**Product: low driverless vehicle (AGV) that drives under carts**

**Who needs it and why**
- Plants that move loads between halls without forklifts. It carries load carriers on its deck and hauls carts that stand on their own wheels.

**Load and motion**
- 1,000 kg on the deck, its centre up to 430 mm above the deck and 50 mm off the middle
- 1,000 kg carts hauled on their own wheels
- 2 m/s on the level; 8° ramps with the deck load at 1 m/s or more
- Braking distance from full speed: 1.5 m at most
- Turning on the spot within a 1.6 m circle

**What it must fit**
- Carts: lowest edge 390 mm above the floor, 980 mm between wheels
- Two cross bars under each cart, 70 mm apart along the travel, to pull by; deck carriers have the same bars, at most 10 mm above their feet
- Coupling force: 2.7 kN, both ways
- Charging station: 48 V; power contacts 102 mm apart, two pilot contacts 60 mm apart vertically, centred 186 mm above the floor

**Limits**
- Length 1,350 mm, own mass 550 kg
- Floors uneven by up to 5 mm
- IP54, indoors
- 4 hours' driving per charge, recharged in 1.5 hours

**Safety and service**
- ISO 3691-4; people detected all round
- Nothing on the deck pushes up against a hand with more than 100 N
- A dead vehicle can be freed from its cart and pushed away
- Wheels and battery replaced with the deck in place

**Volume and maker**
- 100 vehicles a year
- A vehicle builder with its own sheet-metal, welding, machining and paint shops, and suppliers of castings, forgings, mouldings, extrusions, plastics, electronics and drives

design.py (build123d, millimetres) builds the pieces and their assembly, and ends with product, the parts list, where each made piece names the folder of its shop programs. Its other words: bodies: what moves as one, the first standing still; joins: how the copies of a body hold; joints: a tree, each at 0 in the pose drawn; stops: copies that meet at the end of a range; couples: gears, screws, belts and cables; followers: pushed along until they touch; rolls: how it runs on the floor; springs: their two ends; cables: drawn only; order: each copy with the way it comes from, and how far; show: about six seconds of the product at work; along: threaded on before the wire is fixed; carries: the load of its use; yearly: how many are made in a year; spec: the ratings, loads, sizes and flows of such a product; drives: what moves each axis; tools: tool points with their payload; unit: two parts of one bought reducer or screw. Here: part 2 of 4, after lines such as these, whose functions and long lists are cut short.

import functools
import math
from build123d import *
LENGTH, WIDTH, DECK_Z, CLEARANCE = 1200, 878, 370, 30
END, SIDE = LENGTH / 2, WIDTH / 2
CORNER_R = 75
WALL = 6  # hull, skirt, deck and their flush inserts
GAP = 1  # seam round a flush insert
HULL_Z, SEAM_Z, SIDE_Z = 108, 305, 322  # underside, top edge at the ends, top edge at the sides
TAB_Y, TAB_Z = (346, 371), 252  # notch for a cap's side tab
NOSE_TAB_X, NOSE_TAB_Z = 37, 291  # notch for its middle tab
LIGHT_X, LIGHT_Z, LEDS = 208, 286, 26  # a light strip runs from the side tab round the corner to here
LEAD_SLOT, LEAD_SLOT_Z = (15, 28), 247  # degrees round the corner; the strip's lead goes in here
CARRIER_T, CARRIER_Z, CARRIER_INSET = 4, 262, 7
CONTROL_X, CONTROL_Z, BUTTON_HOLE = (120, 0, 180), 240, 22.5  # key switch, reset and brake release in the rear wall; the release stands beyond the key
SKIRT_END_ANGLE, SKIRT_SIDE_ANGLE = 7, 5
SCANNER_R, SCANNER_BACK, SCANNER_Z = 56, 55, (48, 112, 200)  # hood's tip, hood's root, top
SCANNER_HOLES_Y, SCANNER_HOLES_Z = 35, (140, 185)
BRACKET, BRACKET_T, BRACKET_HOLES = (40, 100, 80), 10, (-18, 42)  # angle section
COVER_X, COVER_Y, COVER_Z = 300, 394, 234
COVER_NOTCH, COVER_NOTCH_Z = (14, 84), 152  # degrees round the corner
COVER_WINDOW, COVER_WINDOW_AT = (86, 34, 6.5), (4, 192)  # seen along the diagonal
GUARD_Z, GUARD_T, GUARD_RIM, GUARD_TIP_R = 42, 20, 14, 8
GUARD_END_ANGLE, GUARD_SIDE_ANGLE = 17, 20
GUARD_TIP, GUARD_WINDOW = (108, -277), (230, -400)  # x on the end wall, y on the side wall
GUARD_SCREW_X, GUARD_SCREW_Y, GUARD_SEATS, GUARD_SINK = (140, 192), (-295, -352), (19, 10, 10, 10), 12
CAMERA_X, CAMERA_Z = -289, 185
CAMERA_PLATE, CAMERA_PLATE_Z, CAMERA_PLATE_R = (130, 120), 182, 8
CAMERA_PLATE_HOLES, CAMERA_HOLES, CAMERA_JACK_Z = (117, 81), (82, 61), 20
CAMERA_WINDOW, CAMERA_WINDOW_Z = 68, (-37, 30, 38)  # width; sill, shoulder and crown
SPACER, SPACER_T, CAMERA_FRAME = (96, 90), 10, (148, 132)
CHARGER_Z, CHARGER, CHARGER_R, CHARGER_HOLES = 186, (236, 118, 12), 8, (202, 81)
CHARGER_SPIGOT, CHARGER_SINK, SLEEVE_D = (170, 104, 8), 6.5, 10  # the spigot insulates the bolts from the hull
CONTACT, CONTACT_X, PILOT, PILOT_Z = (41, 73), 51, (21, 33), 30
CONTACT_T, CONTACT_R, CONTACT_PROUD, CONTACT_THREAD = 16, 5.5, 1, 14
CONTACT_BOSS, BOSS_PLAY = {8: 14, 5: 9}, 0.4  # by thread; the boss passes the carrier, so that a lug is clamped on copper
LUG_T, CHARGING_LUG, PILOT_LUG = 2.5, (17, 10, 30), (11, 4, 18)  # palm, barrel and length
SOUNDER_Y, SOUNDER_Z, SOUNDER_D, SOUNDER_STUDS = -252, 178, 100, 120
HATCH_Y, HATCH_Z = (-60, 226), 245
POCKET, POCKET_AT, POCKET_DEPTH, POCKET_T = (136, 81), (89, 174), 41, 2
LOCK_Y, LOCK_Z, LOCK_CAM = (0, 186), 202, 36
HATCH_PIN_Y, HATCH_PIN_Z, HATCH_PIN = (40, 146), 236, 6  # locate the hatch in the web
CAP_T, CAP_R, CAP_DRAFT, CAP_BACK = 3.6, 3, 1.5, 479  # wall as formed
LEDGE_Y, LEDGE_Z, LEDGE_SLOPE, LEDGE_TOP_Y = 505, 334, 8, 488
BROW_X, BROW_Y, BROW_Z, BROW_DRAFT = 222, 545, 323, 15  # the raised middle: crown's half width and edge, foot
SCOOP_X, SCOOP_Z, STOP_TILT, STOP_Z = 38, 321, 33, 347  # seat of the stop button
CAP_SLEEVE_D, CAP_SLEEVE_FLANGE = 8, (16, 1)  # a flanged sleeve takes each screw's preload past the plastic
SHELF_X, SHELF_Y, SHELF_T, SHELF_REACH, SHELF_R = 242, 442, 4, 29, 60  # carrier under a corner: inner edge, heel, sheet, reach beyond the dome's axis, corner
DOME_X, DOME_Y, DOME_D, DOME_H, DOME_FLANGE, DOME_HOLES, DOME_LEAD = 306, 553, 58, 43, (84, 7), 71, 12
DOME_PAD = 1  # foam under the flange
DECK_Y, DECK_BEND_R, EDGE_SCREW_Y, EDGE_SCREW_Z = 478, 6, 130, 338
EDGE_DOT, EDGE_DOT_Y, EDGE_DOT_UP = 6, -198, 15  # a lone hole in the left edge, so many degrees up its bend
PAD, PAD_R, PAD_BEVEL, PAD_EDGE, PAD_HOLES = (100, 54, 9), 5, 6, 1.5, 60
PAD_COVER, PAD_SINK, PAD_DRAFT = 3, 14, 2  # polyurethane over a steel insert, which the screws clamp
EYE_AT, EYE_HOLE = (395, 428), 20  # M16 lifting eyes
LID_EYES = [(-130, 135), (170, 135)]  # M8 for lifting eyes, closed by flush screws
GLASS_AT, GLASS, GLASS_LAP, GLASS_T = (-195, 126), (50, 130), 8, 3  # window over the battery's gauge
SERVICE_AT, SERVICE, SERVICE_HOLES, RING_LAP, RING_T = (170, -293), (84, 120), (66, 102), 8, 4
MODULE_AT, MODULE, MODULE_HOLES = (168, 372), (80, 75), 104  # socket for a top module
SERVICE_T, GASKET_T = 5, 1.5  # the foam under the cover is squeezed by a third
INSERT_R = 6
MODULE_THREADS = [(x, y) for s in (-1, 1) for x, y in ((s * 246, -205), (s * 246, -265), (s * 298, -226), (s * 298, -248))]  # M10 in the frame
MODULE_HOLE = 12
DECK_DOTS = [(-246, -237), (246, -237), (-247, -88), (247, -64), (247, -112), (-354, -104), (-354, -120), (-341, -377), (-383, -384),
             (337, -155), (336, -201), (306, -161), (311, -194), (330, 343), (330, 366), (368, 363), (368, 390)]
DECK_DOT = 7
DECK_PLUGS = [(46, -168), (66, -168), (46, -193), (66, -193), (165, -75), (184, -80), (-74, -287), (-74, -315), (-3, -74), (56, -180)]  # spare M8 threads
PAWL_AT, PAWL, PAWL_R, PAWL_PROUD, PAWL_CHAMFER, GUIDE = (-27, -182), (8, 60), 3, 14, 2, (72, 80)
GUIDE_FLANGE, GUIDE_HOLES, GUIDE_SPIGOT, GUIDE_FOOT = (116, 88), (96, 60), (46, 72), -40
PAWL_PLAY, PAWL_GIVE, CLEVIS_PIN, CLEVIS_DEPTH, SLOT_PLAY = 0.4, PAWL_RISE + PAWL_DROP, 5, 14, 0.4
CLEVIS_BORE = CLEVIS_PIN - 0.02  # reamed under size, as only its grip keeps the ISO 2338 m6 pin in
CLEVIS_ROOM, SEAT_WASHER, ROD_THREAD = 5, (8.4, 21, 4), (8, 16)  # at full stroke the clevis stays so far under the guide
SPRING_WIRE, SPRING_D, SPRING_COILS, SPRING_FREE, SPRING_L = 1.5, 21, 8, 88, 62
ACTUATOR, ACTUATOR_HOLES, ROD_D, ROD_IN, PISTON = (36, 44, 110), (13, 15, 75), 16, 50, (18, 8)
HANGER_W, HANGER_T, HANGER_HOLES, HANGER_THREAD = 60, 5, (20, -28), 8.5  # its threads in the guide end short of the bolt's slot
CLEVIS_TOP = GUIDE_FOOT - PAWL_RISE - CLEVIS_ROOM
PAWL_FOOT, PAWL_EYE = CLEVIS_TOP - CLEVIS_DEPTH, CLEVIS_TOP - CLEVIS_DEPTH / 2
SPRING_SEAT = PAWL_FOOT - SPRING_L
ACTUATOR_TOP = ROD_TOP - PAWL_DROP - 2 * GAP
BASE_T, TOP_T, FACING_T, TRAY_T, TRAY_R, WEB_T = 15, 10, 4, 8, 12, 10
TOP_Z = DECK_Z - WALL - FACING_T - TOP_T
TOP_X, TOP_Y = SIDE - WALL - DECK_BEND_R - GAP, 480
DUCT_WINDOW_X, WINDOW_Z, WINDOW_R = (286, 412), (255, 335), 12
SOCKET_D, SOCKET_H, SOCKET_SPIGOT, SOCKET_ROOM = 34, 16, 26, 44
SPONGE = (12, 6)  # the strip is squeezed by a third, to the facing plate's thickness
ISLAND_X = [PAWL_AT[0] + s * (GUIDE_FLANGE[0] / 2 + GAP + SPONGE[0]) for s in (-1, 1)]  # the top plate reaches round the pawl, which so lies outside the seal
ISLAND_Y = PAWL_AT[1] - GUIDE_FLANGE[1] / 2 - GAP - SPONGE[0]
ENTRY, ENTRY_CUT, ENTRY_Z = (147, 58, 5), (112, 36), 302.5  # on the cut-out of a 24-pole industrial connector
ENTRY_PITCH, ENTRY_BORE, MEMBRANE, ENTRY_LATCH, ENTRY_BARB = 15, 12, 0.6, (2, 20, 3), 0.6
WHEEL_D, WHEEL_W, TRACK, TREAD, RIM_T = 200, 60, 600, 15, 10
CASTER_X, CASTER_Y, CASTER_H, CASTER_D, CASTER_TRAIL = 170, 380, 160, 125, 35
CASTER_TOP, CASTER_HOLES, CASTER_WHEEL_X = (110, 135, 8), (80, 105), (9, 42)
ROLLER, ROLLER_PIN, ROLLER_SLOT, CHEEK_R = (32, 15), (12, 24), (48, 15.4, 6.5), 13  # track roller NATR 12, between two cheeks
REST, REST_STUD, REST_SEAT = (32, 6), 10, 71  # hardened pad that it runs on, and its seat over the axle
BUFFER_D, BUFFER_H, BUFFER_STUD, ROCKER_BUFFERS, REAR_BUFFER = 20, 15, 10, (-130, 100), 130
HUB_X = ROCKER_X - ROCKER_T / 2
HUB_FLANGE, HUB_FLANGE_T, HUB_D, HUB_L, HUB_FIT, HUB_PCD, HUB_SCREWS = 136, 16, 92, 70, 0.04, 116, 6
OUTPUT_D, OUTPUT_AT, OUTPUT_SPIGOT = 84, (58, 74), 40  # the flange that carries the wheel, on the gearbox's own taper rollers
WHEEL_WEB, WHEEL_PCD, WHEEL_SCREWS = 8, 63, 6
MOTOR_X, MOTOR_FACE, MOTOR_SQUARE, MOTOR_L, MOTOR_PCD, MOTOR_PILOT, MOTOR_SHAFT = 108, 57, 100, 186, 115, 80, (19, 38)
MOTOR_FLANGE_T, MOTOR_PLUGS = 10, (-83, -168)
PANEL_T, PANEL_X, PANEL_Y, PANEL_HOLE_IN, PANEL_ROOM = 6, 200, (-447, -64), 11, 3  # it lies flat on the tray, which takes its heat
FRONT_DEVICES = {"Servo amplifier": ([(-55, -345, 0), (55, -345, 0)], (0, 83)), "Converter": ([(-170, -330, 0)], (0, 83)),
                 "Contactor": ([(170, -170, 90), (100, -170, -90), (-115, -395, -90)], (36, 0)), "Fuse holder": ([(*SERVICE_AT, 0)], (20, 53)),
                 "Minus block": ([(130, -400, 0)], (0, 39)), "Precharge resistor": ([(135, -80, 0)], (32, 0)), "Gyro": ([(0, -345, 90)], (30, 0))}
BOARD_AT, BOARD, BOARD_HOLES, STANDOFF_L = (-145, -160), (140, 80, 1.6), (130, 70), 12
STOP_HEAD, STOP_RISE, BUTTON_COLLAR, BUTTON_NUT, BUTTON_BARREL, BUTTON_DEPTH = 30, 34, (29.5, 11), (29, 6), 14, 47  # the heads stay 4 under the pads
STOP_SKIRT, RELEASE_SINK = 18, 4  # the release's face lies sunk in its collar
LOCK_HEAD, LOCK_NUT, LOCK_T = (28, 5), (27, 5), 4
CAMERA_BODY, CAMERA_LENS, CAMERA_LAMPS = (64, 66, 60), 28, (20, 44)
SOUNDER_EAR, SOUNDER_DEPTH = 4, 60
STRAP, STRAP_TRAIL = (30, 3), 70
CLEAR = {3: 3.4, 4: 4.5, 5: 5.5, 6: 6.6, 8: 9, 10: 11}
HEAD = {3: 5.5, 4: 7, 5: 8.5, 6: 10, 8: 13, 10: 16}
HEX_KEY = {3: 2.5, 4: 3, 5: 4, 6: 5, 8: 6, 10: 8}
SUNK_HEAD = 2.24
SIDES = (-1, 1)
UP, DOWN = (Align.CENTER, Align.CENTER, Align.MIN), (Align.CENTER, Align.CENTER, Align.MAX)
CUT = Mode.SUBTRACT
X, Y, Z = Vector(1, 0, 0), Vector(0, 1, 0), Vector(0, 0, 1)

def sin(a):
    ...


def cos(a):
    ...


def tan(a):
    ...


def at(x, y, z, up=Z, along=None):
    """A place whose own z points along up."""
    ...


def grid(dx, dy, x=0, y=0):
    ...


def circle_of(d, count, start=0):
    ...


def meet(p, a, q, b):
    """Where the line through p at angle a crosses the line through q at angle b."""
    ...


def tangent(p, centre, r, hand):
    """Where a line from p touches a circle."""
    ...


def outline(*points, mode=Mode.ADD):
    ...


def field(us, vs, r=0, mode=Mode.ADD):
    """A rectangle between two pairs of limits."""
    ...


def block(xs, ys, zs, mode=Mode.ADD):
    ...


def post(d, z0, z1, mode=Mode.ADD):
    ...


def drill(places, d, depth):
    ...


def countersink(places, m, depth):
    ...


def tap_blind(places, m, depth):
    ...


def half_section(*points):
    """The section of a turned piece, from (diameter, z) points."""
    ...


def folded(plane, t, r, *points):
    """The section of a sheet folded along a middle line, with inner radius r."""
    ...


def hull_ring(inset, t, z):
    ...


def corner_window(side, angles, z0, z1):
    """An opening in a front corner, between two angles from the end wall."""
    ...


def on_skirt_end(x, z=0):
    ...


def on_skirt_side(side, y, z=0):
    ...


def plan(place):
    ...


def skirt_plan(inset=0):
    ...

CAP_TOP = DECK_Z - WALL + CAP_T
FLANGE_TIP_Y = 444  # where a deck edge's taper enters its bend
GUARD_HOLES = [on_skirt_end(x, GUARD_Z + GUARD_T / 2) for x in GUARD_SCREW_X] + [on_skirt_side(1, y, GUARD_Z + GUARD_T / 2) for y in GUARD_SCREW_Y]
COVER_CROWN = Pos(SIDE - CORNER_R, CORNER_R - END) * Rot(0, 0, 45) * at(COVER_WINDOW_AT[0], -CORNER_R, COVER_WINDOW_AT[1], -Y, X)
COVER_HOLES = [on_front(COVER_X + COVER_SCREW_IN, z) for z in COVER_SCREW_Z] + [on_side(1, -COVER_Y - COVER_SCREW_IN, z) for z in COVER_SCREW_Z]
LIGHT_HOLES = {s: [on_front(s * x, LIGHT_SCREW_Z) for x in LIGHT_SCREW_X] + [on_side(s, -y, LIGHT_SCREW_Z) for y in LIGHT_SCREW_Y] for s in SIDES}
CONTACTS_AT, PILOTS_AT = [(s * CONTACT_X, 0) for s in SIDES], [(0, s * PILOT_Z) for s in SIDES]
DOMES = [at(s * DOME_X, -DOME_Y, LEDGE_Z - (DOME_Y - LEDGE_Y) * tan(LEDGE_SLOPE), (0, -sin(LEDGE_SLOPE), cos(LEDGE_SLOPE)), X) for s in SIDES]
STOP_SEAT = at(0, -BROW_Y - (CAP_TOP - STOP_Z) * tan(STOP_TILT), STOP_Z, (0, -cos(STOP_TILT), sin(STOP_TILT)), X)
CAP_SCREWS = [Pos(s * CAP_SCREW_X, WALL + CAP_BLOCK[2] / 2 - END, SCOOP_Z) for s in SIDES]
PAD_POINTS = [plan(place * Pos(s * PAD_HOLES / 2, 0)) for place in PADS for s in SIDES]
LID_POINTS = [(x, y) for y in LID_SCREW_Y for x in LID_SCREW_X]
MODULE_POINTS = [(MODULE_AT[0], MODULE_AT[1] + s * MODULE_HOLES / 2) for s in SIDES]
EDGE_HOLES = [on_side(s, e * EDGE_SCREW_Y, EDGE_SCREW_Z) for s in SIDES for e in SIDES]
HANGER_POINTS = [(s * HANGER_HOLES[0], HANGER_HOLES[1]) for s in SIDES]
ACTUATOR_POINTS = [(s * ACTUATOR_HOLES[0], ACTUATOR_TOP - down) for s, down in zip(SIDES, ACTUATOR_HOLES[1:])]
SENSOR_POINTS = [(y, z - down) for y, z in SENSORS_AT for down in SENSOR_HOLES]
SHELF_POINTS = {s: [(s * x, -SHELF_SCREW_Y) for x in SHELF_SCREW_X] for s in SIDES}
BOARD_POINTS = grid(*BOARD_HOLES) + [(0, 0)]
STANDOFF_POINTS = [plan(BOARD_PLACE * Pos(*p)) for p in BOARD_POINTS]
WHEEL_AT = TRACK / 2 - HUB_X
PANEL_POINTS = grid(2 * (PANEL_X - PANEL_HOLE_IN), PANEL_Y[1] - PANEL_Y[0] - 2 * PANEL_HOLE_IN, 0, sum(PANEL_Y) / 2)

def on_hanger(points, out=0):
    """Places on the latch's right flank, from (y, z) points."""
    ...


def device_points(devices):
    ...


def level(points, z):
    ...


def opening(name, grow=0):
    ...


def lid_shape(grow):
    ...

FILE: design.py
def deck_taper(side, end):
    """What the taper of a folded edge takes from the bend, square to the sheet all the way round."""
    x, z, reach, sections = side * (SIDE - WALL - DECK_BEND_R), DECK_Z - WALL - DECK_BEND_R, (DECK_BEND_R - 2, DECK_BEND_R + WALL + 2), []
    for a in range(0, 91, 15):
        y = FLANGE_TIP_Y + (DECK_Y - FLANGE_TIP_Y) * a / 90
        corners = [(reach[0], y), (reach[1], y), (reach[1], DECK_Y + 10), (reach[0], DECK_Y + 10)]
        sections.append(Wire.make_polygon([(x + side * r * cos(a), end * v, z + r * sin(a)) for r, v in corners]))
    return Solid.make_loft(sections)


def make_deck():
    x, z, low, bend = SIDE - WALL / 2, DECK_Z - WALL / 2, SIDE_Z + GAP / 2, DECK_Z - WALL - DECK_BEND_R
    with BuildPart() as deck:
        extrude(folded(Plane.XZ, WALL, DECK_BEND_R, (-x, low), (-x, z), (x, z), (x, low)), DECK_Y, both=True)
        with BuildSketch(Plane.YZ):
            for e in SIDES:
                outline((e * TAB_Y[0], low), (e * FLANGE_TIP_Y, bend), (e * END, bend), (e * END, low))
        extrude(amount=WIDTH, both=True, mode=CUT)
        add([deck_taper(s, e) for s in SIDES for e in SIDES], mode=CUT)
        with BuildSketch(Plane.XY.offset(DECK_Z)):
            add(lid_shape(GAP))
            for place, (w, h), play in ((SERVICE_AT, SERVICE, 2 * GAP), (MODULE_AT, MODULE, GAP), (PAWL_AT, GUIDE, GAP)):
                with Locations(place):
                    RectangleRounded(w + play, h + play, INSERT_R)
        extrude(amount=-WALL, mode=CUT)
        for points, d in ((grid(2 * EYE_AT[0], 2 * EYE_AT[1]), EYE_HOLE), (MODULE_THREADS, MODULE_HOLE), (DECK_DOTS, DECK_DOT), (DECK_PLUGS, 8), (PAD_POINTS, CLEAR[6])):
            drill(level(points, DECK_Z), d, WALL)
        countersink(level(MODULE_POINTS, DECK_Z), 4, WALL)
        countersink(EDGE_HOLES, 5, WALL)
        drill([Pos(WALL + DECK_BEND_R - SIDE, EDGE_DOT_Y, bend) * Rot(0, EDGE_DOT_UP - 90, 0) * Pos(0, 0, DECK_BEND_R + WALL)], EDGE_DOT, WALL + 2)
    return deck.part


def make_deck_hatch():
    with BuildPart() as lid:
        with BuildSketch():
            add(lid_shape(0))
            with Locations(GLASS_AT):
                RectangleRounded(GLASS[0] + GAP / 2, GLASS[1] + GAP / 2, INSERT_R, mode=CUT)
        extrude(amount=-WALL)
        countersink(level(LID_POINTS, 0), 6, WALL)
        drill(level(LID_EYES, 0), 8, WALL)
    return lid.part


def make_hatch_window():
    with BuildPart() as pane:
        with BuildSketch():
            RectangleRounded(*GLASS, INSERT_R)
        extrude(amount=WALL)
        with BuildSketch():
            RectangleRounded(GLASS[0] + 2 * GLASS_LAP, GLASS[1] + 2 * GLASS_LAP, INSERT_R)
        extrude(amount=-GLASS_T)
    return pane.part


def make_service_cover():
    with BuildPart() as cover:
        with BuildSketch():
            RectangleRounded(*SERVICE, INSERT_R)
        extrude(amount=-SERVICE_T)
        countersink(level(grid(*SERVICE_HOLES), 0), 4, SERVICE_T)
    return cover.part


def service_frame(lap):
    with BuildSketch() as shape:
        RectangleRounded(SERVICE[0] + 2 * lap, SERVICE[1] + 2 * lap, INSERT_R)
        RectangleRounded(SERVICE_HOLES[0] - RING_LAP, SERVICE_HOLES[1] - RING_LAP, 16, mode=CUT)
    return shape.sketch


def make_service_gasket():
    with BuildPart() as gasket:
        extrude(service_frame(0), GASKET_T)
        drill(level(grid(*SERVICE_HOLES), GASKET_T), CLEAR[4], GASKET_T)
    return gasket.part


def make_service_ring():
    with BuildPart() as ring:
        with BuildSketch():
            add(service_frame(RING_LAP))
        extrude(amount=-RING_T)
        drill(level(grid(*SERVICE_HOLES), 0), 4, RING_T)
    return ring.part


PAD_INSERT_T = PAD[2] - PAD_COVER
PAD_SCREWS = [(s * PAD_HOLES / 2, 0) for s in SIDES]


def pad_insert_plan():
    w, h = PAD[:2]
    with BuildSketch() as shape:
        field((PAD_COVER - w / 2, w / 2 - PAD_COVER), (PAD_COVER - h / 2, h / 2 - PAD_BEVEL - GAP), PAD_COVER)
    return shape.sketch


def make_pad_insert():
    with BuildPart() as insert:
        extrude(pad_insert_plan(), PAD_INSERT_T)
        countersink(level(PAD_SCREWS, PAD_INSERT_T), 6, PAD_INSERT_T)
    return insert.part


def make_pad():
    """Grips its load with a friction of 0.6, twice what the hardest stop asks."""
    w, h, t = PAD
    with BuildPart() as pad:
        with BuildSketch():
            RectangleRounded(w, h, PAD_R)
        extrude(amount=t, taper=PAD_DRAFT)
        fillet(pad.edges().group_by(Axis.Z)[-1], PAD_EDGE)
        with BuildSketch(Plane.YZ):  # the lead-in that centres a load's foot
            outline((h / 2 - PAD_BEVEL, t), (h / 2, t - PAD_BEVEL), (h / 2, t))
        extrude(amount=w, both=True, mode=CUT)
        extrude(pad_insert_plan(), PAD_INSERT_T, mode=CUT)
        drill(level(PAD_SCREWS, t), PAD_SINK, PAD_COVER)
    return pad.part


# ======== Cart pawl

SPIGOT_FOOT = -FACING_T - TOP_T


def make_pawl_guide():
    """Its flange lies between top plate and deck, and its spigot passes the cart's pull to the top plate."""
    with BuildPart() as guide:
        for size, z0, z1 in ((GUIDE, 0, WALL), (GUIDE_FLANGE, -FACING_T, 0), (GUIDE_SPIGOT, SPIGOT_FOOT, -FACING_T), ((ACTUATOR[0], GUIDE_SPIGOT[1]), GUIDE_FOOT, SPIGOT_FOOT)):
            with BuildSketch(Plane.XY.offset(z0)):
                RectangleRounded(*size, INSERT_R)
            extrude(amount=z1 - z0)
        with BuildSketch():
            RectangleRounded(*[side + PAWL_PLAY for side in PAWL], PAWL_R + PAWL_PLAY / 2)
        extrude(amount=-GUIDE_FOOT, both=True, mode=CUT)
        countersink(level(grid(*GUIDE_HOLES), 0), 5, FACING_T)
        tap_blind(on_hanger(HANGER_POINTS), 5, HANGER_THREAD)
    return guide.part


def make_pawl():
    with BuildPart() as pawl:
        with BuildSketch(Plane.XY.offset(PAWL_FOOT)):
            RectangleRounded(*PAWL, PAWL_R)
        extrude(amount=WALL + PAWL_PROUD - PAWL_FOOT)
        chamfer(pawl.edges().group_by(Axis.Z)[-1], PAWL_CHAMFER)
        with BuildSketch(Plane.YZ):
            with Locations((0, PAWL_EYE + PAWL_GIVE / 2)):
                SlotOverall(PAWL_GIVE + CLEVIS_PIN, CLEVIS_PIN + SLOT_PLAY, rotation=90)
        extrude(amount=PAWL[0], both=True, mode=CUT)
    return pawl.part


CLEVIS_GAP, CLEVIS_R, CLEVIS_ROOT = PAWL[0] + GAP, 3.2, PAWL_FOOT - PAWL_GIVE - 2 * GAP


def make_pawl_clevis():
    """Screwed onto the actuator's rod; it guides the spring, and clamps the washer that this stands on."""
    with BuildPart() as clevis:
        post(ROD_D, SPRING_SEAT, CLEVIS_TOP)
        chamfer(clevis.edges().filter_by(GeomType.CIRCLE), 0.5)
        with BuildSketch(Plane.XZ):
            field((-CLEVIS_GAP / 2, CLEVIS_GAP / 2), (CLEVIS_ROOT, CLEVIS_TOP + ROD_D), CLEVIS_R)
        extrude(amount=ROD_D, both=True, mode=CUT)
        drill([at(ROD_D / 2, 0, PAWL_EYE, X)], CLEVIS_BORE, ROD_D)
        tap_blind([at(0, 0, SPRING_SEAT, -Z)], ROD_THREAD[0], ROD_THREAD[1] - SEAT_WASHER[2] + 2)
    return clevis.part


def make_pawl_spring():
    with BuildPart() as spring:
        post(SPRING_D, 0, SPRING_L)
        post(SPRING_D - 2 * SPRING_WIRE, 0, SPRING_L, CUT)
    return spring.part


def make_actuator_hanger():
    with BuildPart() as hanger:
        with BuildSketch(Plane.YZ.offset(ACTUATOR[0] / 2)):
            field((-HANGER_W / 2, HANGER_W / 2), (ACTUATOR_POINTS[1][1] - 10, SPIGOT_FOOT - GAP), 3)
        extrude(amount=HANGER_T)
        countersink(on_hanger(HANGER_POINTS + ACTUATOR_POINTS, HANGER_T), 5, HANGER_T)
        countersink(on_hanger(SENSOR_POINTS, HANGER_T), 3, HANGER_T)
    return hanger.part


# ======== End caps and lights

CAP_FOOT = TAB_Z - 12
CAP_SLEEVE_HOLE, DOME_SCREW_HOLES = CAP_SLEEVE_D + GAP / 2, (CLEAR[4], CLEAR[6])  # the wider hole leaves the cap room over its carrier's thread
CAP_SHOULDER = (-TAB_Y[0], SIDE_Z - 1.5), (-467, CAP_TOP - CAP_T - 1)  # the side's top edge follows the deck's taper


@functools.cache
def cap_facets():
    """The cap's faces, set in by its wall and the radius of its edges."""
    front, back, low, depth = -END - 20, -TAB_Y[0] + 16, CAP_FOOT - 10 - CAP_R, CAP_T + CAP_R
    with BuildPart() as core:
        with BuildSketch(Plane.YZ):  # ledge for the domes, and the ridge along the deck
            outline((front, low), (back, low), (back - 5, SIDE_Z + 6), (-440, CAP_TOP), (-LEDGE_TOP_Y, CAP_TOP), (-LEDGE_Y, LEDGE_Z),
                    (front, LEDGE_Z + (front + LEDGE_Y) * tan(LEDGE_SLOPE)))
            offset(amount=-depth, kind=Kind.INTERSECTION)
        extrude(amount=SIDE + 10, both=True)
        with BuildPart() as brow:
            with BuildSketch(Plane.YZ):
                outline((front, low), (-LEDGE_TOP_Y + 20, low), (-LEDGE_TOP_Y + 20, CAP_TOP), (-BROW_Y, CAP_TOP),
                        (front, BROW_Z + (front + END) * (CAP_TOP - BROW_Z) / (END - BROW_Y)))
                offset(amount=-depth, kind=Kind.INTERSECTION)
            extrude(amount=SIDE, both=True)
            with BuildSketch(Plane.XZ):
                outline(*[(s * (BROW_X + (CAP_TOP - z) * tan(BROW_DRAFT)), z) for s, z in ((-1, low), (1, low), (1, DECK_Z + 10), (-1, DECK_Z + 10))])
                offset(amount=-depth, kind=Kind.INTERSECTION)
            extrude(amount=END + 30, mode=Mode.INTERSECT)
        with BuildSketch(Plane.YZ):  # scoop for the stop button
            outline((front, SCOOP_Z), *[(-BROW_Y - (CAP_TOP - z) * tan(STOP_TILT), z) for z in (SCOOP_Z, DECK_Z + 10)], (front, DECK_Z + 10))
            offset(amount=depth, kind=Kind.INTERSECTION)
        extrude(amount=SCOOP_X + depth, both=True, mode=CUT)
        inset = depth / cos(CAP_DRAFT) - (TAB_Z - CAP_FOOT) * tan(CAP_DRAFT)
        with BuildSketch(Plane.XY.offset(CAP_FOOT)):
            RectangleRounded(WIDTH - 2 * inset, LENGTH - 2 * inset, CORNER_R - inset)
        extrude(amount=DECK_Z - CAP_FOOT, taper=CAP_DRAFT, mode=Mode.INTERSECT)
    return core.part


def cap_body(wall):
    """With no wall, the inside of a cap, over which the sheet is formed."""
    with BuildPart() as body:
        add(cap_facets())
        offset(amount=CAP_R + wall, kind=Kind.ARC)
    return body.part


def make_end_cap():
    with BuildPart() as cap:
        add(cap_body(CAP_T))
        add(cap_body(0), mode=CUT)
        with BuildSketch(Plane.YZ):
            outline((-END, 0), (-END, DECK_Z), (-CAP_BACK, DECK_Z), (-CAP_BACK, CAP_SHOULDER[1][1]), *CAP_SHOULDER[::-1], (-TAB_Y[0], 0))
            field((-END, -TAB_Y[0] - GAP), (TAB_Z + GAP, DECK_Z), mode=Mode.INTERSECT)
        extrude(amount=SIDE + 10, both=True, mode=Mode.INTERSECT)
        for s in SIDES:
            block((s * (NOSE_TAB_X - GAP), s * WIDTH), (-LENGTH, GAP - TAB_Y[1]), (0, SEAM_Z), CUT)
        block((-NOSE_TAB_X, NOSE_TAB_X), (-LENGTH, 0), (0, NOSE_TAB_Z + GAP), CUT)
        drill([STOP_SEAT], BUTTON_HOLE, CAP_T + 1)
        drill(CAP_SCREWS, CAP_SLEEVE_HOLE, CAP_T + 1)
        drill(DOMES, DOME_LEAD, CAP_T + 1)
        for s, d in zip(SIDES, DOME_SCREW_HOLES):
            drill([dome * Pos(0, s * DOME_HOLES / 2) for dome in DOMES], d, CAP_T + 1)
    return cap.part


def cap_carrier(side):
    """A steel shelf under a corner of the cap, clamped between top plate and deck. It bears a foot, and the antenna's inner screw holds the corner down on it."""
    t, seat = SHELF_T, DOMES[side > 0] * Pos(0, 0, -CAP_T)
    y, z, tip = -TOP_Y - 1.5 * t, TOP_Z + TOP_T + t / 2, (seat * Pos(0, -SHELF_REACH, -t / 2)).position
    with BuildPart() as carrier:
        section = folded(Plane.YZ.offset(side * SHELF_X), t, t, (-SHELF_Y, z), (y, z), meet((tip.Y, tip.Z), LEDGE_SLOPE, (y, z), 90), (tip.Y, tip.Z))
        extrude(section, TOP_X - SHELF_X, dir=side * X)
        fillet(carrier.edges().sort_by_distance((side * TOP_X, tip.Y, tip.Z))[0], SHELF_R)
        drill([Pos(side * EYE_AT[0], -EYE_AT[1], z + t / 2)], SOCKET_ROOM, t)
        countersink(level(SHELF_POINTS[side], z + t / 2), 5, t)
        drill([seat], DOME_LEAD + 4, t)
        drill([seat * Pos(0, DOME_HOLES / 2)], 4, t)
    return carrier.part


def make_left_cap_carrier():
    return cap_carrier(-1)


def make_right_cap_carrier():
    return cap_carrier(1)


def light_carrier(side):
    with BuildPart() as carrier:
        extrude(hull_ring(WALL, CARRIER_T, CARRIER_Z), SEAM_Z - GAP - CARRIER_Z)
        block((side * (LIGHT_X + CARRIER_INSET), side * SIDE), (-END, -TAB_Y[1] - CARRIER_INSET), (0, DECK_Z), Mode.INTERSECT)
        corner_window(side, LEAD_SLOT, CARRIER_Z, LIGHT_Z)
        drill(LIGHT_HOLES[side], 4, WALL + CARRIER_T)
    return carrier.part


def make_left_light_carrier():
    return light_carrier(-1)


def make_right_light_carrier():
    return light_carrier(1)


# ======== Scanner corners

def cover_blank():
    with BuildPart() as cover:
        extrude(hull_ring(0, WALL, HULL_Z), COVER_Z - GAP - HULL_Z)
        block((COVER_X + GAP, SIDE), (-END, -COVER_Y - GAP), (0, DECK_Z), Mode.INTERSECT)
        corner_window(1, COVER_NOTCH, HULL_Z, COVER_NOTCH_Z)
        countersink(COVER_HOLES, 5, WALL)
    return cover.part


def make_scanner_cover():
    with BuildPart() as cover:
        add(cover_blank())
        with BuildSketch(Plane(COVER_CROWN)):  # window over the scanner's display
            RectangleRounded(*COVER_WINDOW)
        extrude(amount=-CORNER_R / 2, mode=CUT)
    return cover.part


def guard_bow(inset):
    centre, r = (SIDE - CORNER_R, CORNER_R - END), CORNER_R - inset
    a, b = -GUARD_END_ANGLE, 90 + GUARD_SIDE_ANGLE
    p, q = (centre[0] + r * sin(a), centre[1] - r * cos(a)), (centre[0] + r * sin(b), centre[1] - r * cos(b))
    if inset:
        ends = meet(p, a, (GUARD_WINDOW[0], 0), 90), meet(q, b, (0, GUARD_WINDOW[1]), 0), (GUARD_WINDOW[0], GUARD_WINDOW[1])
    else:
        tips = plan(on_skirt_end(GUARD_TIP[0])), plan(on_skirt_side(1, GUARD_TIP[1]))
        ends = meet(p, a, tips[0], 90 + SKIRT_END_ANGLE), meet(q, b, tips[1], -SKIRT_SIDE_ANGLE), meet(tips[0], 90 + SKIRT_END_ANGLE, tips[1], -SKIRT_SIDE_ANGLE)
    with BuildSketch() as bow:
        outline(ends[0], meet(p, a, q, b), ends[1], ends[2])
        fillet(bow.vertices().sort_by(Axis.X)[-1], r)
        if not inset:
            fillet([bow.vertices().sort_by_distance(tip)[0] for tip in ends[:2]], GUARD_TIP_R)
    return bow.sketch


def make_scanner_guard():
    with BuildPart() as guard:
        with BuildSketch(Plane.XY.offset(GUARD_Z)):
            add(guard_bow(0))
            add(guard_bow(GUARD_RIM), mode=CUT)
            add(skirt_plan(), mode=CUT)
        extrude(amount=GUARD_T)
        drill([hole * Pos(0, 0, seat) for hole, seat in zip(GUARD_HOLES, GUARD_SEATS)], CLEAR[6], max(GUARD_SEATS) + 1)
        drill([hole * Pos(0, 0, seat + CORNER_R) for hole, seat in zip(GUARD_HOLES, GUARD_SEATS)], GUARD_SINK, CORNER_R)
    return guard.part


SCANNER_POINTS = [(s * SCANNER_HOLES_Y, z) for z in SCANNER_HOLES_Z for s in SIDES]


def make_scanner_bracket():
    foot, width, high = BRACKET
    with BuildPart() as bracket:
        block((-BRACKET_T, 0), (-width / 2, width / 2), (0, high))
        block((-foot, 0), (-width / 2, width / 2), (0, BRACKET_T))
        drill([Pos(BRACKET_HOLES[0], s * BRACKET_HOLES[1], BRACKET_T) for s in SIDES], 6, BRACKET_T)
        drill([at(0, y, z - HULL_Z - WALL, X) for y, z in SCANNER_POINTS], CLEAR[5], BRACKET_T)
    return bracket.part


# ======== Front wall

def camera_window():
    (sill, shoulder, crown), x = CAMERA_WINDOW_Z, CAMERA_WINDOW / 2
    with BuildSketch() as window:
        with BuildLine():
            Polyline((-x, shoulder), (-x, sill), (x, sill), (x, shoulder))
            ThreePointArc((x, shoulder), (0, crown), (-x, shoulder))
        make_face()
        fillet(window.vertices(), 4)
    return window.sketch


def make_camera_plate():
    with BuildPart() as plate:
        with BuildSketch():
            with Locations((0, CAMERA_PLATE_Z - CAMERA_Z)):
                RectangleRounded(*CAMERA_PLATE, CAMERA_PLATE_R)
            add(camera_window(), mode=CUT)
        extrude(amount=-WALL)
        countersink(level(grid(*CAMERA_PLATE_HOLES) + grid(*CAMERA_HOLES), 0), 4, WALL)
        drill([Pos(s * CAMERA_PLATE_HOLES[0] / 2, s * CAMERA_JACK_Z) for s in SIDES], 5, WALL)  # threads to jack the plate out
    return plate.part


def make_camera_spacer():
    with BuildPart() as spacer:
        with BuildSketch():
            RectangleRounded(*SPACER, 4)
            add(camera_window(), mode=CUT)
        extrude(amount=-SPACER_T)
        drill(level(grid(*CAMERA_HOLES), 0), CLEAR[4], SPACER_T)
    return spacer.part


CONTACT_SEAT, CONTACT_PLAY = CHARGER[2] + CONTACT_PROUD - CONTACT_T, 0.3
CONTACT_STEM = CONTACT_SEAT + CHARGER_SPIGOT[2] + 0.2  # ends just behind the carrier, where the lug's palm keeps it in


def make_contact_carrier():
    with BuildPart() as carrier:
        with BuildSketch():
            RectangleRounded(*CHARGER[:2], CHARGER_R)
        extrude(amount=CHARGER[2])
        chamfer(carrier.edges().group_by(Axis.Z)[-1], 1.5)
        with BuildSketch():
            RectangleRounded(*CHARGER_SPIGOT[:2], CHARGER_R)
        extrude(amount=-CHARGER_SPIGOT[2])
        with BuildSketch(Plane.XY.offset(CONTACT_SEAT)):
            for points, (w, h) in ((CONTACTS_AT, CONTACT), (PILOTS_AT, PILOT)):
                with Locations(*points):
                    RectangleRounded(w + CONTACT_PLAY, h + CONTACT_PLAY, CONTACT_R)
        extrude(amount=CONTACT_T, mode=CUT)
        drill(level(CONTACTS_AT, CONTACT_SEAT), CONTACT_BOSS[8], CHARGER_SPIGOT[2])
        drill(level(PILOTS_AT, CONTACT_SEAT), CONTACT_BOSS[5], CHARGER_SPIGOT[2])
        drill(level(grid(*CHARGER_HOLES), CHARGER[2]), SLEEVE_D, CHARGER[2])
        drill(level(grid(*CHARGER_HOLES), CHARGER[2]), HEAD[6] + 2, CHARGER_SINK)
    return carrier.part


def contact(size, m):
    with BuildPart() as piece:
        with BuildSketch():
            RectangleRounded(*size, CONTACT_R)
        extrude(amount=CONTACT_T)
        chamfer(piece.edges().group_by(Axis.Z)[-1], 0.8)
        post(CONTACT_BOSS[m] - BOSS_PLAY, -CONTACT_STEM, 0)
        tap_blind([at(0, 0, -CONTACT_STEM, -Z)], m, CONTACT_THREAD)
    return piece.part


def make_charging_contact():
    return contact(CONTACT, 8)


def make_pilot_contact():
    return contact(PILOT, 5)


# ======== Side hatch

LOCK_D, LOCK_FLATS = 22, 20


def make_side_hatch():
    (y, z) = POCKET_AT
    with BuildPart() as hatch:
        with BuildSketch():
            field((y - HATCH_Y[1] + GAP, y - HATCH_Y[0] - GAP), (HULL_Z - z, HATCH_Z - GAP - z), 2)
            RectangleRounded(*POCKET, 2, mode=CUT)
            for lock in LOCK_Y:
                with BuildSketch(mode=CUT):
                    with Locations((y - lock, LOCK_Z - z)):
                        Circle(LOCK_D / 2 + 0.25)
                        Rectangle(LOCK_FLATS + 0.3, 2 * LOCK_D, mode=Mode.INTERSECT)
        extrude(amount=-WALL)
    return hatch.part


def make_hatch_pocket():
    """A folded box that sinks the stop button under the hatch's face."""
    x, y, z = POCKET[0] / 2 + POCKET_T / 2, POCKET[1] / 2 + POCKET_T / 2, -POCKET_DEPTH - POCKET_T / 2
    with BuildPart() as pocket:
        extrude(folded(Plane.XZ, POCKET_T, POCKET_T, (-x, 0), (-x, z), (x, z), (x, 0)), POCKET[1] / 2 - POCKET_T, both=True)
        extrude(folded(Plane.YZ, POCKET_T, POCKET_T, (-y, 0), (-y, z), (y, z), (y, 0)), POCKET[0] / 2 - POCKET_T, both=True)
        drill([Pos(0, 0, -POCKET_DEPTH)], BUTTON_HOLE, POCKET_T)
    return pocket.part

# ======== Electrical plate and the interface board

def make_front_panel():
    with BuildPart() as plate:
        with BuildSketch():
            field((-PANEL_X, PANEL_X), PANEL_Y, 5)
            field((ISLAND_X[0] - PANEL_ROOM, ISLAND_X[1] + PANEL_ROOM), (ISLAND_Y - PANEL_ROOM, 0), 5, CUT)
        extrude(amount=-PANEL_T)
        drill(level(PANEL_POINTS, 0), CLEAR[6], PANEL_T)
        drill(level(device_points(FRONT_DEVICES), 0), 4, PANEL_T)
        drill(level(STANDOFF_POINTS, 0), 4.2, PANEL_T)
    return plate.part


def make_interface_board():
    with BuildPart() as board:
        with BuildSketch():
            RectangleRounded(*BOARD[:2], 3)
        extrude(amount=BOARD[2])
        drill(level(BOARD_POINTS, BOARD[2]), 3.2, BOARD[2])
    return board.part


# ======== Standard parts

def turned(*points):
    with BuildPart() as piece:
        revolve(half_section(*points), Axis.Z)
    return piece.part


def ring(bore, d, z0, z1):
    return turned((bore, z0), (d, z0), (d, z1), (bore, z1))


def hexagon(flats, z0, z1, mode=Mode.ADD):
    with BuildSketch(Plane.XY.offset(z0)) as section:
        RegularPolygon(flats / 2, 6, major_radius=False)
    extrude(section.sketch, z1 - z0, mode=mode)


def shank(m, length):
    return [(0, -length), (0.8 * m, -length), (m, 0.1 * m - length)]


def make_screw(standard, m, length):
    head, top, key = {"ISO4762": ([(m, 0), (HEAD[m], 0), (HEAD[m], 0.9 * m), (HEAD[m] - 0.2 * m, m)], m, HEX_KEY[m]),
                      "ISO10642": ([(m, (1 - SUNK_HEAD) * m / 2), (SUNK_HEAD * m, 0)], 0, 0.62 * m),
                      "ISO7380": ([(m, 0), (1.75 * m, 0), (1.75 * m, 0.1 * m), (1.4 * m, 0.38 * m), (0.85 * m, 0.55 * m)], 0.55 * m, 0.6 * m),
                      "ISO4026": ([(m, 0)], 0, m / 2)}[standard]
    with BuildPart() as screw:
        revolve(half_section(*shank(m, length), *head, (0, top)), Axis.Z)
        hexagon(key, top - 0.4 * m, top, CUT)
    return screw.part


def make_bolt(m, length, flats, height):
    with BuildPart() as bolt:
        revolve(half_section(*shank(m, length), (m, 0), (0, 0)), Axis.Z)
        hexagon(flats, 0, height)
    return bolt.part


def make_nut(m, flats, height):
    with BuildPart() as nut:
        hexagon(flats, 0, height)
        post(m, 0, height, CUT)
    return nut.part


def make_dowel(d, length):
    return turned((0, 0), (0.8 * d, 0), (d, 0.1 * d), (d, length - 0.1 * d), (0.8 * d, length), (0, length))


def make_weld_stud():
    return turned((0, 0), (6.5, 0), (6.5, 1), (5, 1), (5, 12), (0, 12))


def make_weld_pin():
    return turned((0, 0), (HATCH_PIN, 0), (HATCH_PIN, WEB_T - 1), (HATCH_PIN - 2, WEB_T), (0, WEB_T))


def make_bush(bore, d, length, flange, t):
    return turned((bore, t - length), (d - 0.6, t - length), (d, t + 0.8 - length), (d, 0), (flange, 0), (flange, t), (bore + t, t), (bore, t / 2))


def key_seat(place, width, height, length):
    with BuildSketch(Plane(place)) as seat:
        SlotOverall(length, width)
    extrude(seat.sketch, height, mode=CUT)


def make_key(width, height, length):
    with BuildPart() as key:
        with BuildSketch():
            SlotOverall(length, width)
        extrude(amount=height)
        chamfer(key.edges().group_by(Axis.Z)[0] + key.edges().group_by(Axis.Z)[-1], 0.3)
    return key.part


def make_buffer():
    return turned(*shank(6, BUFFER_STUD), (6, 0), (BUFFER_D, 0), (BUFFER_D, BUFFER_H), (0, BUFFER_H))


def make_rest_pad():
    d, h = REST
    return turned(*shank(8, REST_STUD), (8, 0), (d, 0), (d, h - 0.5), (d - 1, h), (0, h))


ROLLER_RACE, ROLLER_WASHER = 18, (23, 0.5)


def make_roller_race():
    """The inner ring with its two thrust washers."""
    z, (d, t) = ROLLER[1] / 2, ROLLER_WASHER
    half = [(ROLLER_PIN[0], z), (d, z), (d, z - t), (ROLLER_RACE, z - t)]
    return turned(*half, *[(r, -h) for r, h in half[::-1]])


def make_roller_ring():
    z = ROLLER[1] / 2 - ROLLER_WASHER[1] - 0.05
    return ring(ROLLER_RACE + 0.1, ROLLER[0], -z, z)


def make_cap_sleeve():
    d, t = CAP_SLEEVE_FLANGE
    return turned((CLEAR[5], -CAP_T), (CAP_SLEEVE_D, -CAP_T), (CAP_SLEEVE_D, 0), (d, 0), (d, t), (CLEAR[5], t))


def make_lug(m, palm, tube, length):
    """The wire leaves along +y."""
    with BuildPart() as lug:
        with BuildSketch():
            Circle(palm / 2)
            field((-tube / 2, tube / 2), (0, length / 2 + 2))
            Circle(m / 2 + 0.2, mode=CUT)
        extrude(amount=LUG_T)
        with Locations(at(0, length, tube / 2 + 0.5, Y)):
            Cylinder(tube / 2, length / 2, align=DOWN)
    return lug.part


def sponge_ring(high, inner, outer):
    with BuildPart() as strip:
        with BuildSketch():
            add(outer)
            add(inner, mode=CUT)
        extrude(amount=high)
    return strip.part


def make_bay_seal(name):
    return sponge_ring(SPONGE[1], opening(name), opening(name, SPONGE[0]))


def make_cable_entry():
    """A split frame that is closed round the finished leads, each in a slit grommet, and snaps into its wall; drawn as one piece"""
    (t, wide, nose), end = ENTRY_LATCH, ENTRY_CUT[0] / 2 - 0.1
    with BuildPart() as plate:
        with BuildSketch():
            RectangleRounded(*ENTRY[:2], 6)
        extrude(amount=ENTRY[2])
        with BuildSketch():
            RectangleRounded(ENTRY_CUT[0] - 4 * t, ENTRY_CUT[1] - GAP / 2, 3)
        extrude(amount=-TRAY_T)
        with BuildSketch(Plane.XZ):
            for s in SIDES:
                outline(*[(s * x, z) for x, z in ((end - t, 0), (end, 0), (end, -TRAY_T), (end + ENTRY_BARB, -TRAY_T), (end - t / 2, -TRAY_T - nose), (end - t, -TRAY_T - nose))])
        extrude(amount=wide / 2, both=True)
        with Locations((0, 0, ENTRY[2] - MEMBRANE)):
            with GridLocations(ENTRY_PITCH, ENTRY_PITCH, 7, 2):
                Cylinder(ENTRY_BORE / 2, ENTRY[2] + TRAY_T, align=DOWN, mode=CUT)
    return plate.part


def make_edge_strip():
    w, h, t, lip = DUCT_WINDOW_X[1] - DUCT_WINDOW_X[0], WINDOW_Z[1] - WINDOW_Z[0], 1.5, 4
    with BuildPart() as strip:
        for grow, half, mode in ((lip, TRAY_T / 2 + t, Mode.ADD), (lip, TRAY_T / 2, CUT), (0, TRAY_T / 2, Mode.ADD), (-t, TRAY_T, CUT)):
            with BuildSketch():
                RectangleRounded(w + 2 * grow, h + 2 * grow, WINDOW_R + grow)
            extrude(amount=half, both=True, mode=mode)
    return strip.part


# ======== Drive units, wheels and casters

GEAR_CENTRE, GEAR_CUBE, GEAR_D, GEAR_INPUT = MOTOR_X - HUB_X, 90, 84, (32, 4, 44)
MOTOR_SEAT = at(MOTOR_FACE, 0, GEAR_CENTRE, -X, Z)
MOTOR_KEY, MOTOR_KEY_AT, MOTOR_KEY_DEPTH = (6, 6, 28), 21, (3.5, 2.8)
MOTOR_KEY_SEAT = at(MOTOR_SHAFT[0] / 2 - MOTOR_KEY_DEPTH[0], 0, MOTOR_KEY_AT, X, Z)
WHEEL_SEAT, WHEEL_FACE = OUTPUT_AT[1], OUTPUT_AT[1] + WHEEL_WEB
MOTOR_POINTS = circle_of(MOTOR_PCD, 4, 45)
STATOR, STATOR_Z, BRAKE_Z, MOTOR_COVER_Z = (54, 88), (-104, -22), (-146, -118), -150


def gear_output_section(play):
    """Bevel shaft, planet carrier and wheel flange."""
    start, carrier = GEAR_CENTRE - 30 - play, -play
    stations = [(24, start), (24, carrier), (64, carrier), (64, OUTPUT_AT[0] - 10 + play), (52, OUTPUT_AT[0] - 10 + play), (52, OUTPUT_AT[0] - play),
                (OUTPUT_D, OUTPUT_AT[0] - play), (OUTPUT_D, WHEEL_SEAT)]
    return [(0, start)] + [(d + 2 * play, z) for d, z in stations]


def make_gearbox_case():
    d = HUB_D - HUB_FIT
    with BuildPart() as case:
        revolve(half_section((0, GEAR_CENTRE), (GEAR_D, GEAR_CENTRE), (GEAR_D, -HUB_FLANGE_T), (HUB_FLANGE, -HUB_FLANGE_T), (HUB_FLANGE, 0), (d, 0), (d, HUB_L - 1),
                             (d - 2, HUB_L), (0, HUB_L)), Axis.Z)
        with BuildSketch(Plane.XY.offset(GEAR_CENTRE)):
            RectangleRounded(GEAR_CUBE, GEAR_CUBE, 8)
        extrude(amount=GEAR_CUBE / 2, both=True)
        with BuildSketch(Plane(MOTOR_SEAT)):
            RectangleRounded(MOTOR_SQUARE, MOTOR_SQUARE, 8)
        extrude(amount=MOTOR_FACE - GEAR_CUBE / 2)
        revolve(half_section(*gear_output_section(0.1), (0, WHEEL_SEAT)), Axis.Z, mode=CUT)
        drill([MOTOR_SEAT * Pos(0, 0, MOTOR_FACE)], GEAR_INPUT[0] + 0.2, MOTOR_FACE)
        drill([MOTOR_SEAT * Pos(0, 0, GEAR_INPUT[1] - 0.5)], MOTOR_PILOT, GEAR_INPUT[1])
        drill([MOTOR_SEAT * Pos(0, 0, 30.1)], GEAR_INPUT[0] + 12.2, 10.2)
        drill([MOTOR_SEAT * Pos(x, y, 12) for x, y in MOTOR_POINTS], 8, 12)
        drill(level(circle_of(HUB_PCD, HUB_SCREWS), 0), 10, HUB_FLANGE_T)
    return case.part


def make_gearbox_output():
    d = OUTPUT_SPIGOT - HUB_FIT
    with BuildPart() as output:
        revolve(half_section(*gear_output_section(0), (d, WHEEL_SEAT), (d, WHEEL_FACE - 1), (d - 2, WHEEL_FACE), (0, WHEEL_FACE)), Axis.Z)
        drill(level(circle_of(WHEEL_PCD, WHEEL_SCREWS), WHEEL_SEAT), 8, WHEEL_SEAT - OUTPUT_AT[0])
    return output.part


def make_gearbox_input():
    d, z0, z1 = GEAR_INPUT
    with BuildPart() as sleeve:
        post(d, z0, z1)
        post(d + 12, 20, 30)
        post(MOTOR_SHAFT[0] + 0.03, z0, MOTOR_SHAFT[1] + 2, CUT)
        block((0, MOTOR_SHAFT[0] / 2 + MOTOR_KEY_DEPTH[1]), (-MOTOR_KEY[0] / 2, MOTOR_KEY[0] / 2), (z0, MOTOR_SHAFT[1]), CUT)
    return sleeve.part


PLUGS = {40: (46, 70, 38), 12: (15, 28, 9)}  # M40 and M12 circular connectors: outside, length and back
SOCKET_TURN, SOCKET_UP = 25, 26  # the motor's angled sockets point forward and so far inboard


def socket_mouth(m):
    return at(m + 4, 0, SOCKET_UP, X)


def make_motor_socket(m):
    with BuildPart() as socket:
        post(m + 2, 0, SOCKET_UP + m / 2 + 1)
        with Locations(socket_mouth(m)):
            Cylinder(m / 2, m + 4, align=DOWN)
    return socket.part


def make_motor_case():
    with BuildPart() as case:
        with BuildSketch():
            RectangleRounded(MOTOR_SQUARE, MOTOR_SQUARE, 8)
        extrude(amount=-MOTOR_FLANGE_T)
        post(MOTOR_PILOT - HUB_FIT, 0, 3)
        with BuildSketch():
            RegularPolygon(MOTOR_SQUARE / 2, 8, major_radius=False, rotation=22.5)
        extrude(amount=MOTOR_COVER_Z)
        post(STATOR[1], STATOR_Z[0] - 4, STATOR_Z[1] + 6, CUT)
        post(STATOR[1], MOTOR_COVER_Z, BRAKE_Z[1], CUT)
        post(20.2, MOTOR_COVER_Z, 3, CUT)
        drill(level(MOTOR_POINTS, 0), CLEAR[8], MOTOR_FLANGE_T)
    return case.part


def make_motor_cover():
    with BuildPart() as cover:
        with BuildSketch(Plane.XY.offset(MOTOR_COVER_Z)):
            RegularPolygon(MOTOR_SQUARE / 2, 8, major_radius=False, rotation=22.5)
        extrude(amount=-MOTOR_L - MOTOR_COVER_Z)
        chamfer(cover.edges().group_by(Axis.Z)[0], 3)
        post(STATOR[1], 5 - MOTOR_L, MOTOR_COVER_Z, CUT)
    return cover.part


def make_motor_encoder():
    return turned((0, 5 - MOTOR_L), (58, 5 - MOTOR_L), (58, MOTOR_COVER_Z - 4), (12.4, MOTOR_COVER_Z - 4), (12.4, 11 - MOTOR_L), (0, 11 - MOTOR_L))


def make_motor_rotor():
    d, length = MOTOR_SHAFT
    with BuildPart() as rotor:
        revolve(half_section((0, 12 - MOTOR_L), (12, 12 - MOTOR_L), (12, MOTOR_COVER_Z), (20, MOTOR_COVER_Z), (20, STATOR_Z[0] - 3.8), (26, STATOR_Z[0] - 3.8), (26, STATOR_Z[0]),
                             (STATOR[0] - 1, STATOR_Z[0]), (STATOR[0] - 1, STATOR_Z[1]), (26, STATOR_Z[1]), (26, STATOR_Z[1] + 5.8), (20, STATOR_Z[1] + 5.8), (20, 3), (d, 3),
                             (d, length - 1), (d - 2, length), (0, length)), Axis.Z)
        key_seat(MOTOR_KEY_SEAT, *MOTOR_KEY)
    return rotor.part


def make_plug(m):
    d, length, back = PLUGS[m]
    return turned((m, -8), (d, -8), (d, 2), (d - 2, 3), (d - 2, length - 16), (back, length - 8), (0, length - 8), (0, 0), (m, 0))


def make_wheel_rim():
    d, z0, z1 = WHEEL_D - 2 * TREAD, WHEEL_AT - WHEEL_W / 2, WHEEL_AT + WHEEL_W / 2
    with BuildPart() as rim:
        revolve(half_section((OUTPUT_SPIGOT + 1, WHEEL_SEAT), (d - 2 * RIM_T, WHEEL_SEAT), (d - 2 * RIM_T, z0), (d, z0), (d, z1), (d - 2 * RIM_T, z1),
                             (d - 2 * RIM_T, WHEEL_FACE), (OUTPUT_SPIGOT, WHEEL_FACE), (OUTPUT_SPIGOT, WHEEL_SEAT + 0.5)), Axis.Z)
        drill(level(circle_of(WHEEL_PCD, WHEEL_SCREWS), WHEEL_FACE), CLEAR[8], WHEEL_WEB)
    return rim.part


def make_tyre(d, tread, width):
    with BuildPart() as tyre:
        post(d, -width / 2, width / 2)
        fillet(tyre.edges().filter_by(GeomType.CIRCLE), 4)
        post(d - 2 * tread, -width / 2, width / 2, CUT)
    return tyre.part


CASTER_AXLE = at(0, CASTER_TRAIL, CASTER_D / 2 - CASTER_H, X, Y)
CASTER_TREAD, CASTER_PIN = 12.5, 20


def caster_race(play):
    t = CASTER_TOP[2]
    return [(0, -t), (60 + 2 * play, -t), (60 + 2 * play, play - t - 8), (76 + 2 * play, play - t - 8), (76 + 2 * play, -play - t - 15), (0, -play - t - 15)]


def make_caster_plate():
    with BuildPart() as plate:
        with BuildSketch():
            RectangleRounded(*CASTER_TOP[:2], 10)
        extrude(amount=-CASTER_TOP[2])
        revolve(half_section(*caster_race(0)), Axis.Z)
        drill(level(grid(*CASTER_HOLES), 0), CLEAR[10], CASTER_TOP[2])
    return plate.part


def make_caster_fork():
    top, axle = -CASTER_TOP[2], (CASTER_TRAIL, CASTER_D / 2 - CASTER_H)
    with BuildPart() as fork:
        post(100, top - 22, top - 0.1)
        with BuildSketch(Plane.YZ):
            heels = (-44, top - 22), (48, top - 22)
            outline(heels[0], tangent(heels[0], axle, 24, 1), tangent(heels[1], axle, 24, -1), heels[1])
            with Locations(axle):
                Circle(24)
                Circle(CASTER_PIN / 2 + 0.05, mode=CUT)
        extrude(amount=CASTER_WHEEL_X[0] - 0.2, both=True)
        revolve(half_section(*caster_race(0.1)), Axis.Z, mode=CUT)
    return fork.part


def make_caster_hub():
    (z0, z1), d = CASTER_WHEEL_X, CASTER_D - 2 * CASTER_TREAD
    half = [(CASTER_PIN, z0), (d, z0), (d, z1), (d - 14, z1), (d - 20, z1 - 16), (46, z1 - 16), (42, z1), (0, z1)]
    return turned(*half, *[(r, -z) for r, z in half[::-1]])


def make_strap():
    w, t = STRAP
    with BuildPart() as strap:
        extrude(folded(Plane.YZ, t, 4 * t, (-14, -t / 2), (18, -t / 2), (STRAP_TRAIL - 20, t / 2 - CLEARANCE), (STRAP_TRAIL, t / 2 - CLEARANCE)), w / 2, both=True)
        drill([Location()], CLEAR[6], t)
    return strap.part


# ======== Sensors, lamps and controls

SCANNER_SOCKETS = [Pos(10, s * 20, SCANNER_Z[2] + 12) for s in SIDES]
CAMERA_BACK = -WALL - 2 * SPACER_T
CAMERA_SOCKET = at(0, CAMERA_BODY[1] / 2 + 12, CAMERA_BACK - CAMERA_BODY[2] + 20, Y)


def make_scanner():
    tip, root, top = SCANNER_Z
    with BuildPart() as scanner:
        with BuildSketch(Plane.XY.offset(root)):
            Circle(SCANNER_R)
            field((-SCANNER_R, 0), (-SCANNER_R, SCANNER_R))
            field((-SCANNER_BACK, SCANNER_R), (-SCANNER_R, SCANNER_R), mode=Mode.INTERSECT)
        extrude(amount=top - root)
        fillet(scanner.edges().group_by(Axis.Z)[-1], 4)
        revolve(half_section((0, tip), (98, tip), (104, tip + 3), (104, tip + 14), (102, tip + 15), (94, root - 6), (100, root - 5), (100, root), (0, root)), Axis.Z)
        with Locations(*SCANNER_SOCKETS):
            Cylinder(6, 12, align=DOWN)
        drill([at(-SCANNER_BACK, y, z, -X) for y, z in SCANNER_POINTS], 5, 12)
    return scanner.part


def make_camera():
    face = -WALL - SPACER_T
    with BuildPart() as camera:
        with BuildSketch(Plane.XY.offset(CAMERA_BACK)):
            RectangleRounded(*SPACER, 4)
        extrude(amount=SPACER_T)
        with BuildSketch(Plane.XY.offset(CAMERA_BACK)):
            RectangleRounded(*CAMERA_BODY[:2], 6)
        extrude(amount=-CAMERA_BODY[2])
        revolve(half_section((0, face), (CAMERA_LENS, face), (CAMERA_LENS, face + 4), (CAMERA_LENS - 5, face + 4), (CAMERA_LENS - 8, face + 1), (0, face + 2.5)), Axis.Z)
        with Locations(CAMERA_SOCKET):
            Cylinder(6, 12, align=DOWN)
        drill(level(grid(*CAMERA_HOLES), face), 4, SPACER_T)
    return camera.part


def make_camera_lamp():
    return turned((0, 0), (11, 0), (11, 1.5), (8, 3), (0, 4))


def make_sounder():
    d, t = SOUNDER_D, SOUNDER_EAR
    with BuildPart() as sounder:
        revolve(half_section((0, -SOUNDER_DEPTH), (60, -SOUNDER_DEPTH), (60, -35), (d - 8, -10), (d - 8, -t), (d + 4, -t), (d + 4, 0), (d - 10, 0), (d - 14, -8), (34, -26), (22, -19), (0, -16)), Axis.Z)
        with BuildSketch():
            SlotCenterToCenter(SOUNDER_STUDS, 16)
            Circle(d / 2, mode=CUT)
        extrude(amount=-t)
        drill([Pos(s * SOUNDER_STUDS / 2, 0) for s in SIDES], 7, t)
    return sounder.part


def make_light_strip():
    with BuildPart() as strip:
        extrude(hull_ring(0, WALL, LIGHT_Z + 0.3), SEAM_Z - LIGHT_Z - 0.6)
        block((LIGHT_X + GAP / 2, SIDE), (-END, -TAB_Y[1] - GAP / 2), (0, DECK_Z), Mode.INTERSECT)
        with BuildLine(Plane.XY.offset((LIGHT_Z + SEAM_Z) / 2)) as face:
            FilletPolyline((LIGHT_X, -END), (SIDE, -END), (SIDE, -TAB_Y[1]), radius=CORNER_R)
        stations = [(k + 0.5) / LEDS for k in range(LEDS)]
        drill([at(*face.wire() @ u, (face.wire() % u).cross(Z)) for u in stations], 8, 0.8)
    return strip.part


def make_antenna():
    (flange, t), r = DOME_FLANGE, DOME_D / 2
    with BuildPart() as dome:
        post(flange, DOME_PAD, t)
        fillet(dome.edges().group_by(Axis.Z)[-1], 1.5)
        post(DOME_D, DOME_PAD, DOME_H - r)
        with Locations((0, 0, DOME_H - r)):
            Sphere(r, arc_size1=0, align=UP)
        post(DOME_LEAD - 2, -10, DOME_PAD)
        countersink([Pos(0, s * DOME_HOLES / 2, t) for s in SIDES], 4, t)
    return dome.part


def make_antenna_pad():
    with BuildPart() as pad:
        add(ring(DOME_LEAD - 2, DOME_FLANGE[0] - 2, DOME_PAD - GASKET_T, DOME_PAD))
        drill([Pos(0, s * DOME_HOLES / 2, DOME_PAD) for s in SIDES], CLEAR[4], GASKET_T)
    return pad.part


def make_button_body():
    d, h = BUTTON_COLLAR
    return turned((0, -BUTTON_BARREL), (22, -BUTTON_BARREL), (22, 0), (d, 0), (d, h - 1), (d - 2, h), (18.2, h), (18.2, 0), (0, 0))


def make_ring_nut():
    return ring(22, BUTTON_NUT[0], 0, BUTTON_NUT[1])


def make_stop_head():
    with BuildPart() as head:
        post(STOP_HEAD, STOP_SKIRT, STOP_RISE)
        fillet(head.edges().group_by(Axis.Z)[-1], 8)
        post(18, BUTTON_COLLAR[1] - 5, STOP_SKIRT)
    return head.part


def make_button_face(key, sunk=0):
    with BuildPart() as face:
        post(18, 4, BUTTON_COLLAR[1] - sunk)
        if key:
            block((-1, 1), (-4.5, 4.5), (5, BUTTON_COLLAR[1]), CUT)
    return face.part


def make_contact_block():
    with BuildPart() as contacts:
        block((-15, 15), (-15, 15), (-BUTTON_BARREL - 6, -BUTTON_BARREL))
        for s in SIDES:
            block((s * 0.2, s * 10), (-19, 19), (-BUTTON_DEPTH, -BUTTON_BARREL - 6))
        drill([at(x, y, -BUTTON_DEPTH, -Z) for x, y in grid(10, 28)], 6, 2)
    return contacts.part


LOCK_GRIP = -WALL - WEB_T


def make_lock_housing():
    d, h = LOCK_HEAD
    with BuildPart() as housing:
        post(LOCK_D, 0.1 + LOCK_GRIP, 0)
        block((-LOCK_FLATS / 2, LOCK_FLATS / 2), (-d, d), (-d, 0), Mode.INTERSECT)
        revolve(half_section((0, 0), (d, 0), (d, 1), (d - 6, h), (0, h)), Axis.Z)
        post(12.2, -d, h, CUT)
        post(17.2, 0, h, CUT)
    return housing.part


def make_lock_insert():
    with BuildPart() as insert:
        revolve(half_section((0, LOCK_GRIP), (12, LOCK_GRIP), (12, 0.1), (17, 0.1), (17, 1), (0, 1)), Axis.Z)
        block((-3.5, 3.5), (-3.5, 3.5), (1, LOCK_HEAD[1] - 0.5))  # for a 7 mm square key
        block((-4, 4), (-4, 4), (LOCK_GRIP - LOCK_T, LOCK_GRIP))
    return insert.part


def make_lock_cam():
    with BuildPart() as cam:
        with BuildSketch(Plane.XY.offset(LOCK_GRIP)):
            field((-9, 9), (-9, LOCK_CAM), 5)
            Rectangle(8, 8, mode=CUT)
        extrude(amount=-LOCK_T)
    return cam.part


MODULE_BODY = (60, 56, 32)
MODULE_SOCKETS = [at(-MODULE_BODY[0] / 2 - 12, s * 12, -19, -X) for s in SIDES]


def make_module_socket():
    with BuildPart() as socket:
        with BuildSketch():
            RectangleRounded(*MODULE, INSERT_R)
        extrude(amount=WALL)
        with BuildSketch(Plane.XY.offset(WALL)):  # seam of the spring lid
            RectangleRounded(MODULE[0] - 14, MODULE[1] - 14, 4)
            RectangleRounded(MODULE[0] - 16, MODULE[1] - 16, 3, mode=CUT)
        extrude(amount=-1, mode=CUT)
        with BuildSketch():
            RectangleRounded(MODULE[0] + 4, MODULE_HOLES + 14, INSERT_R)
        extrude(amount=-8)
        Box(*MODULE_BODY, align=DOWN)
        with Locations(*MODULE_SOCKETS):
            Cylinder(6, 12, align=DOWN)
        drill([Pos(0, s * MODULE_HOLES / 2) for s in SIDES], 4, 8)
    return socket.part


ACTUATOR_SOCKET = at(0, -ACTUATOR[1] / 2 - 12, ACTUATOR_TOP - ACTUATOR[2] + 16, -Y)
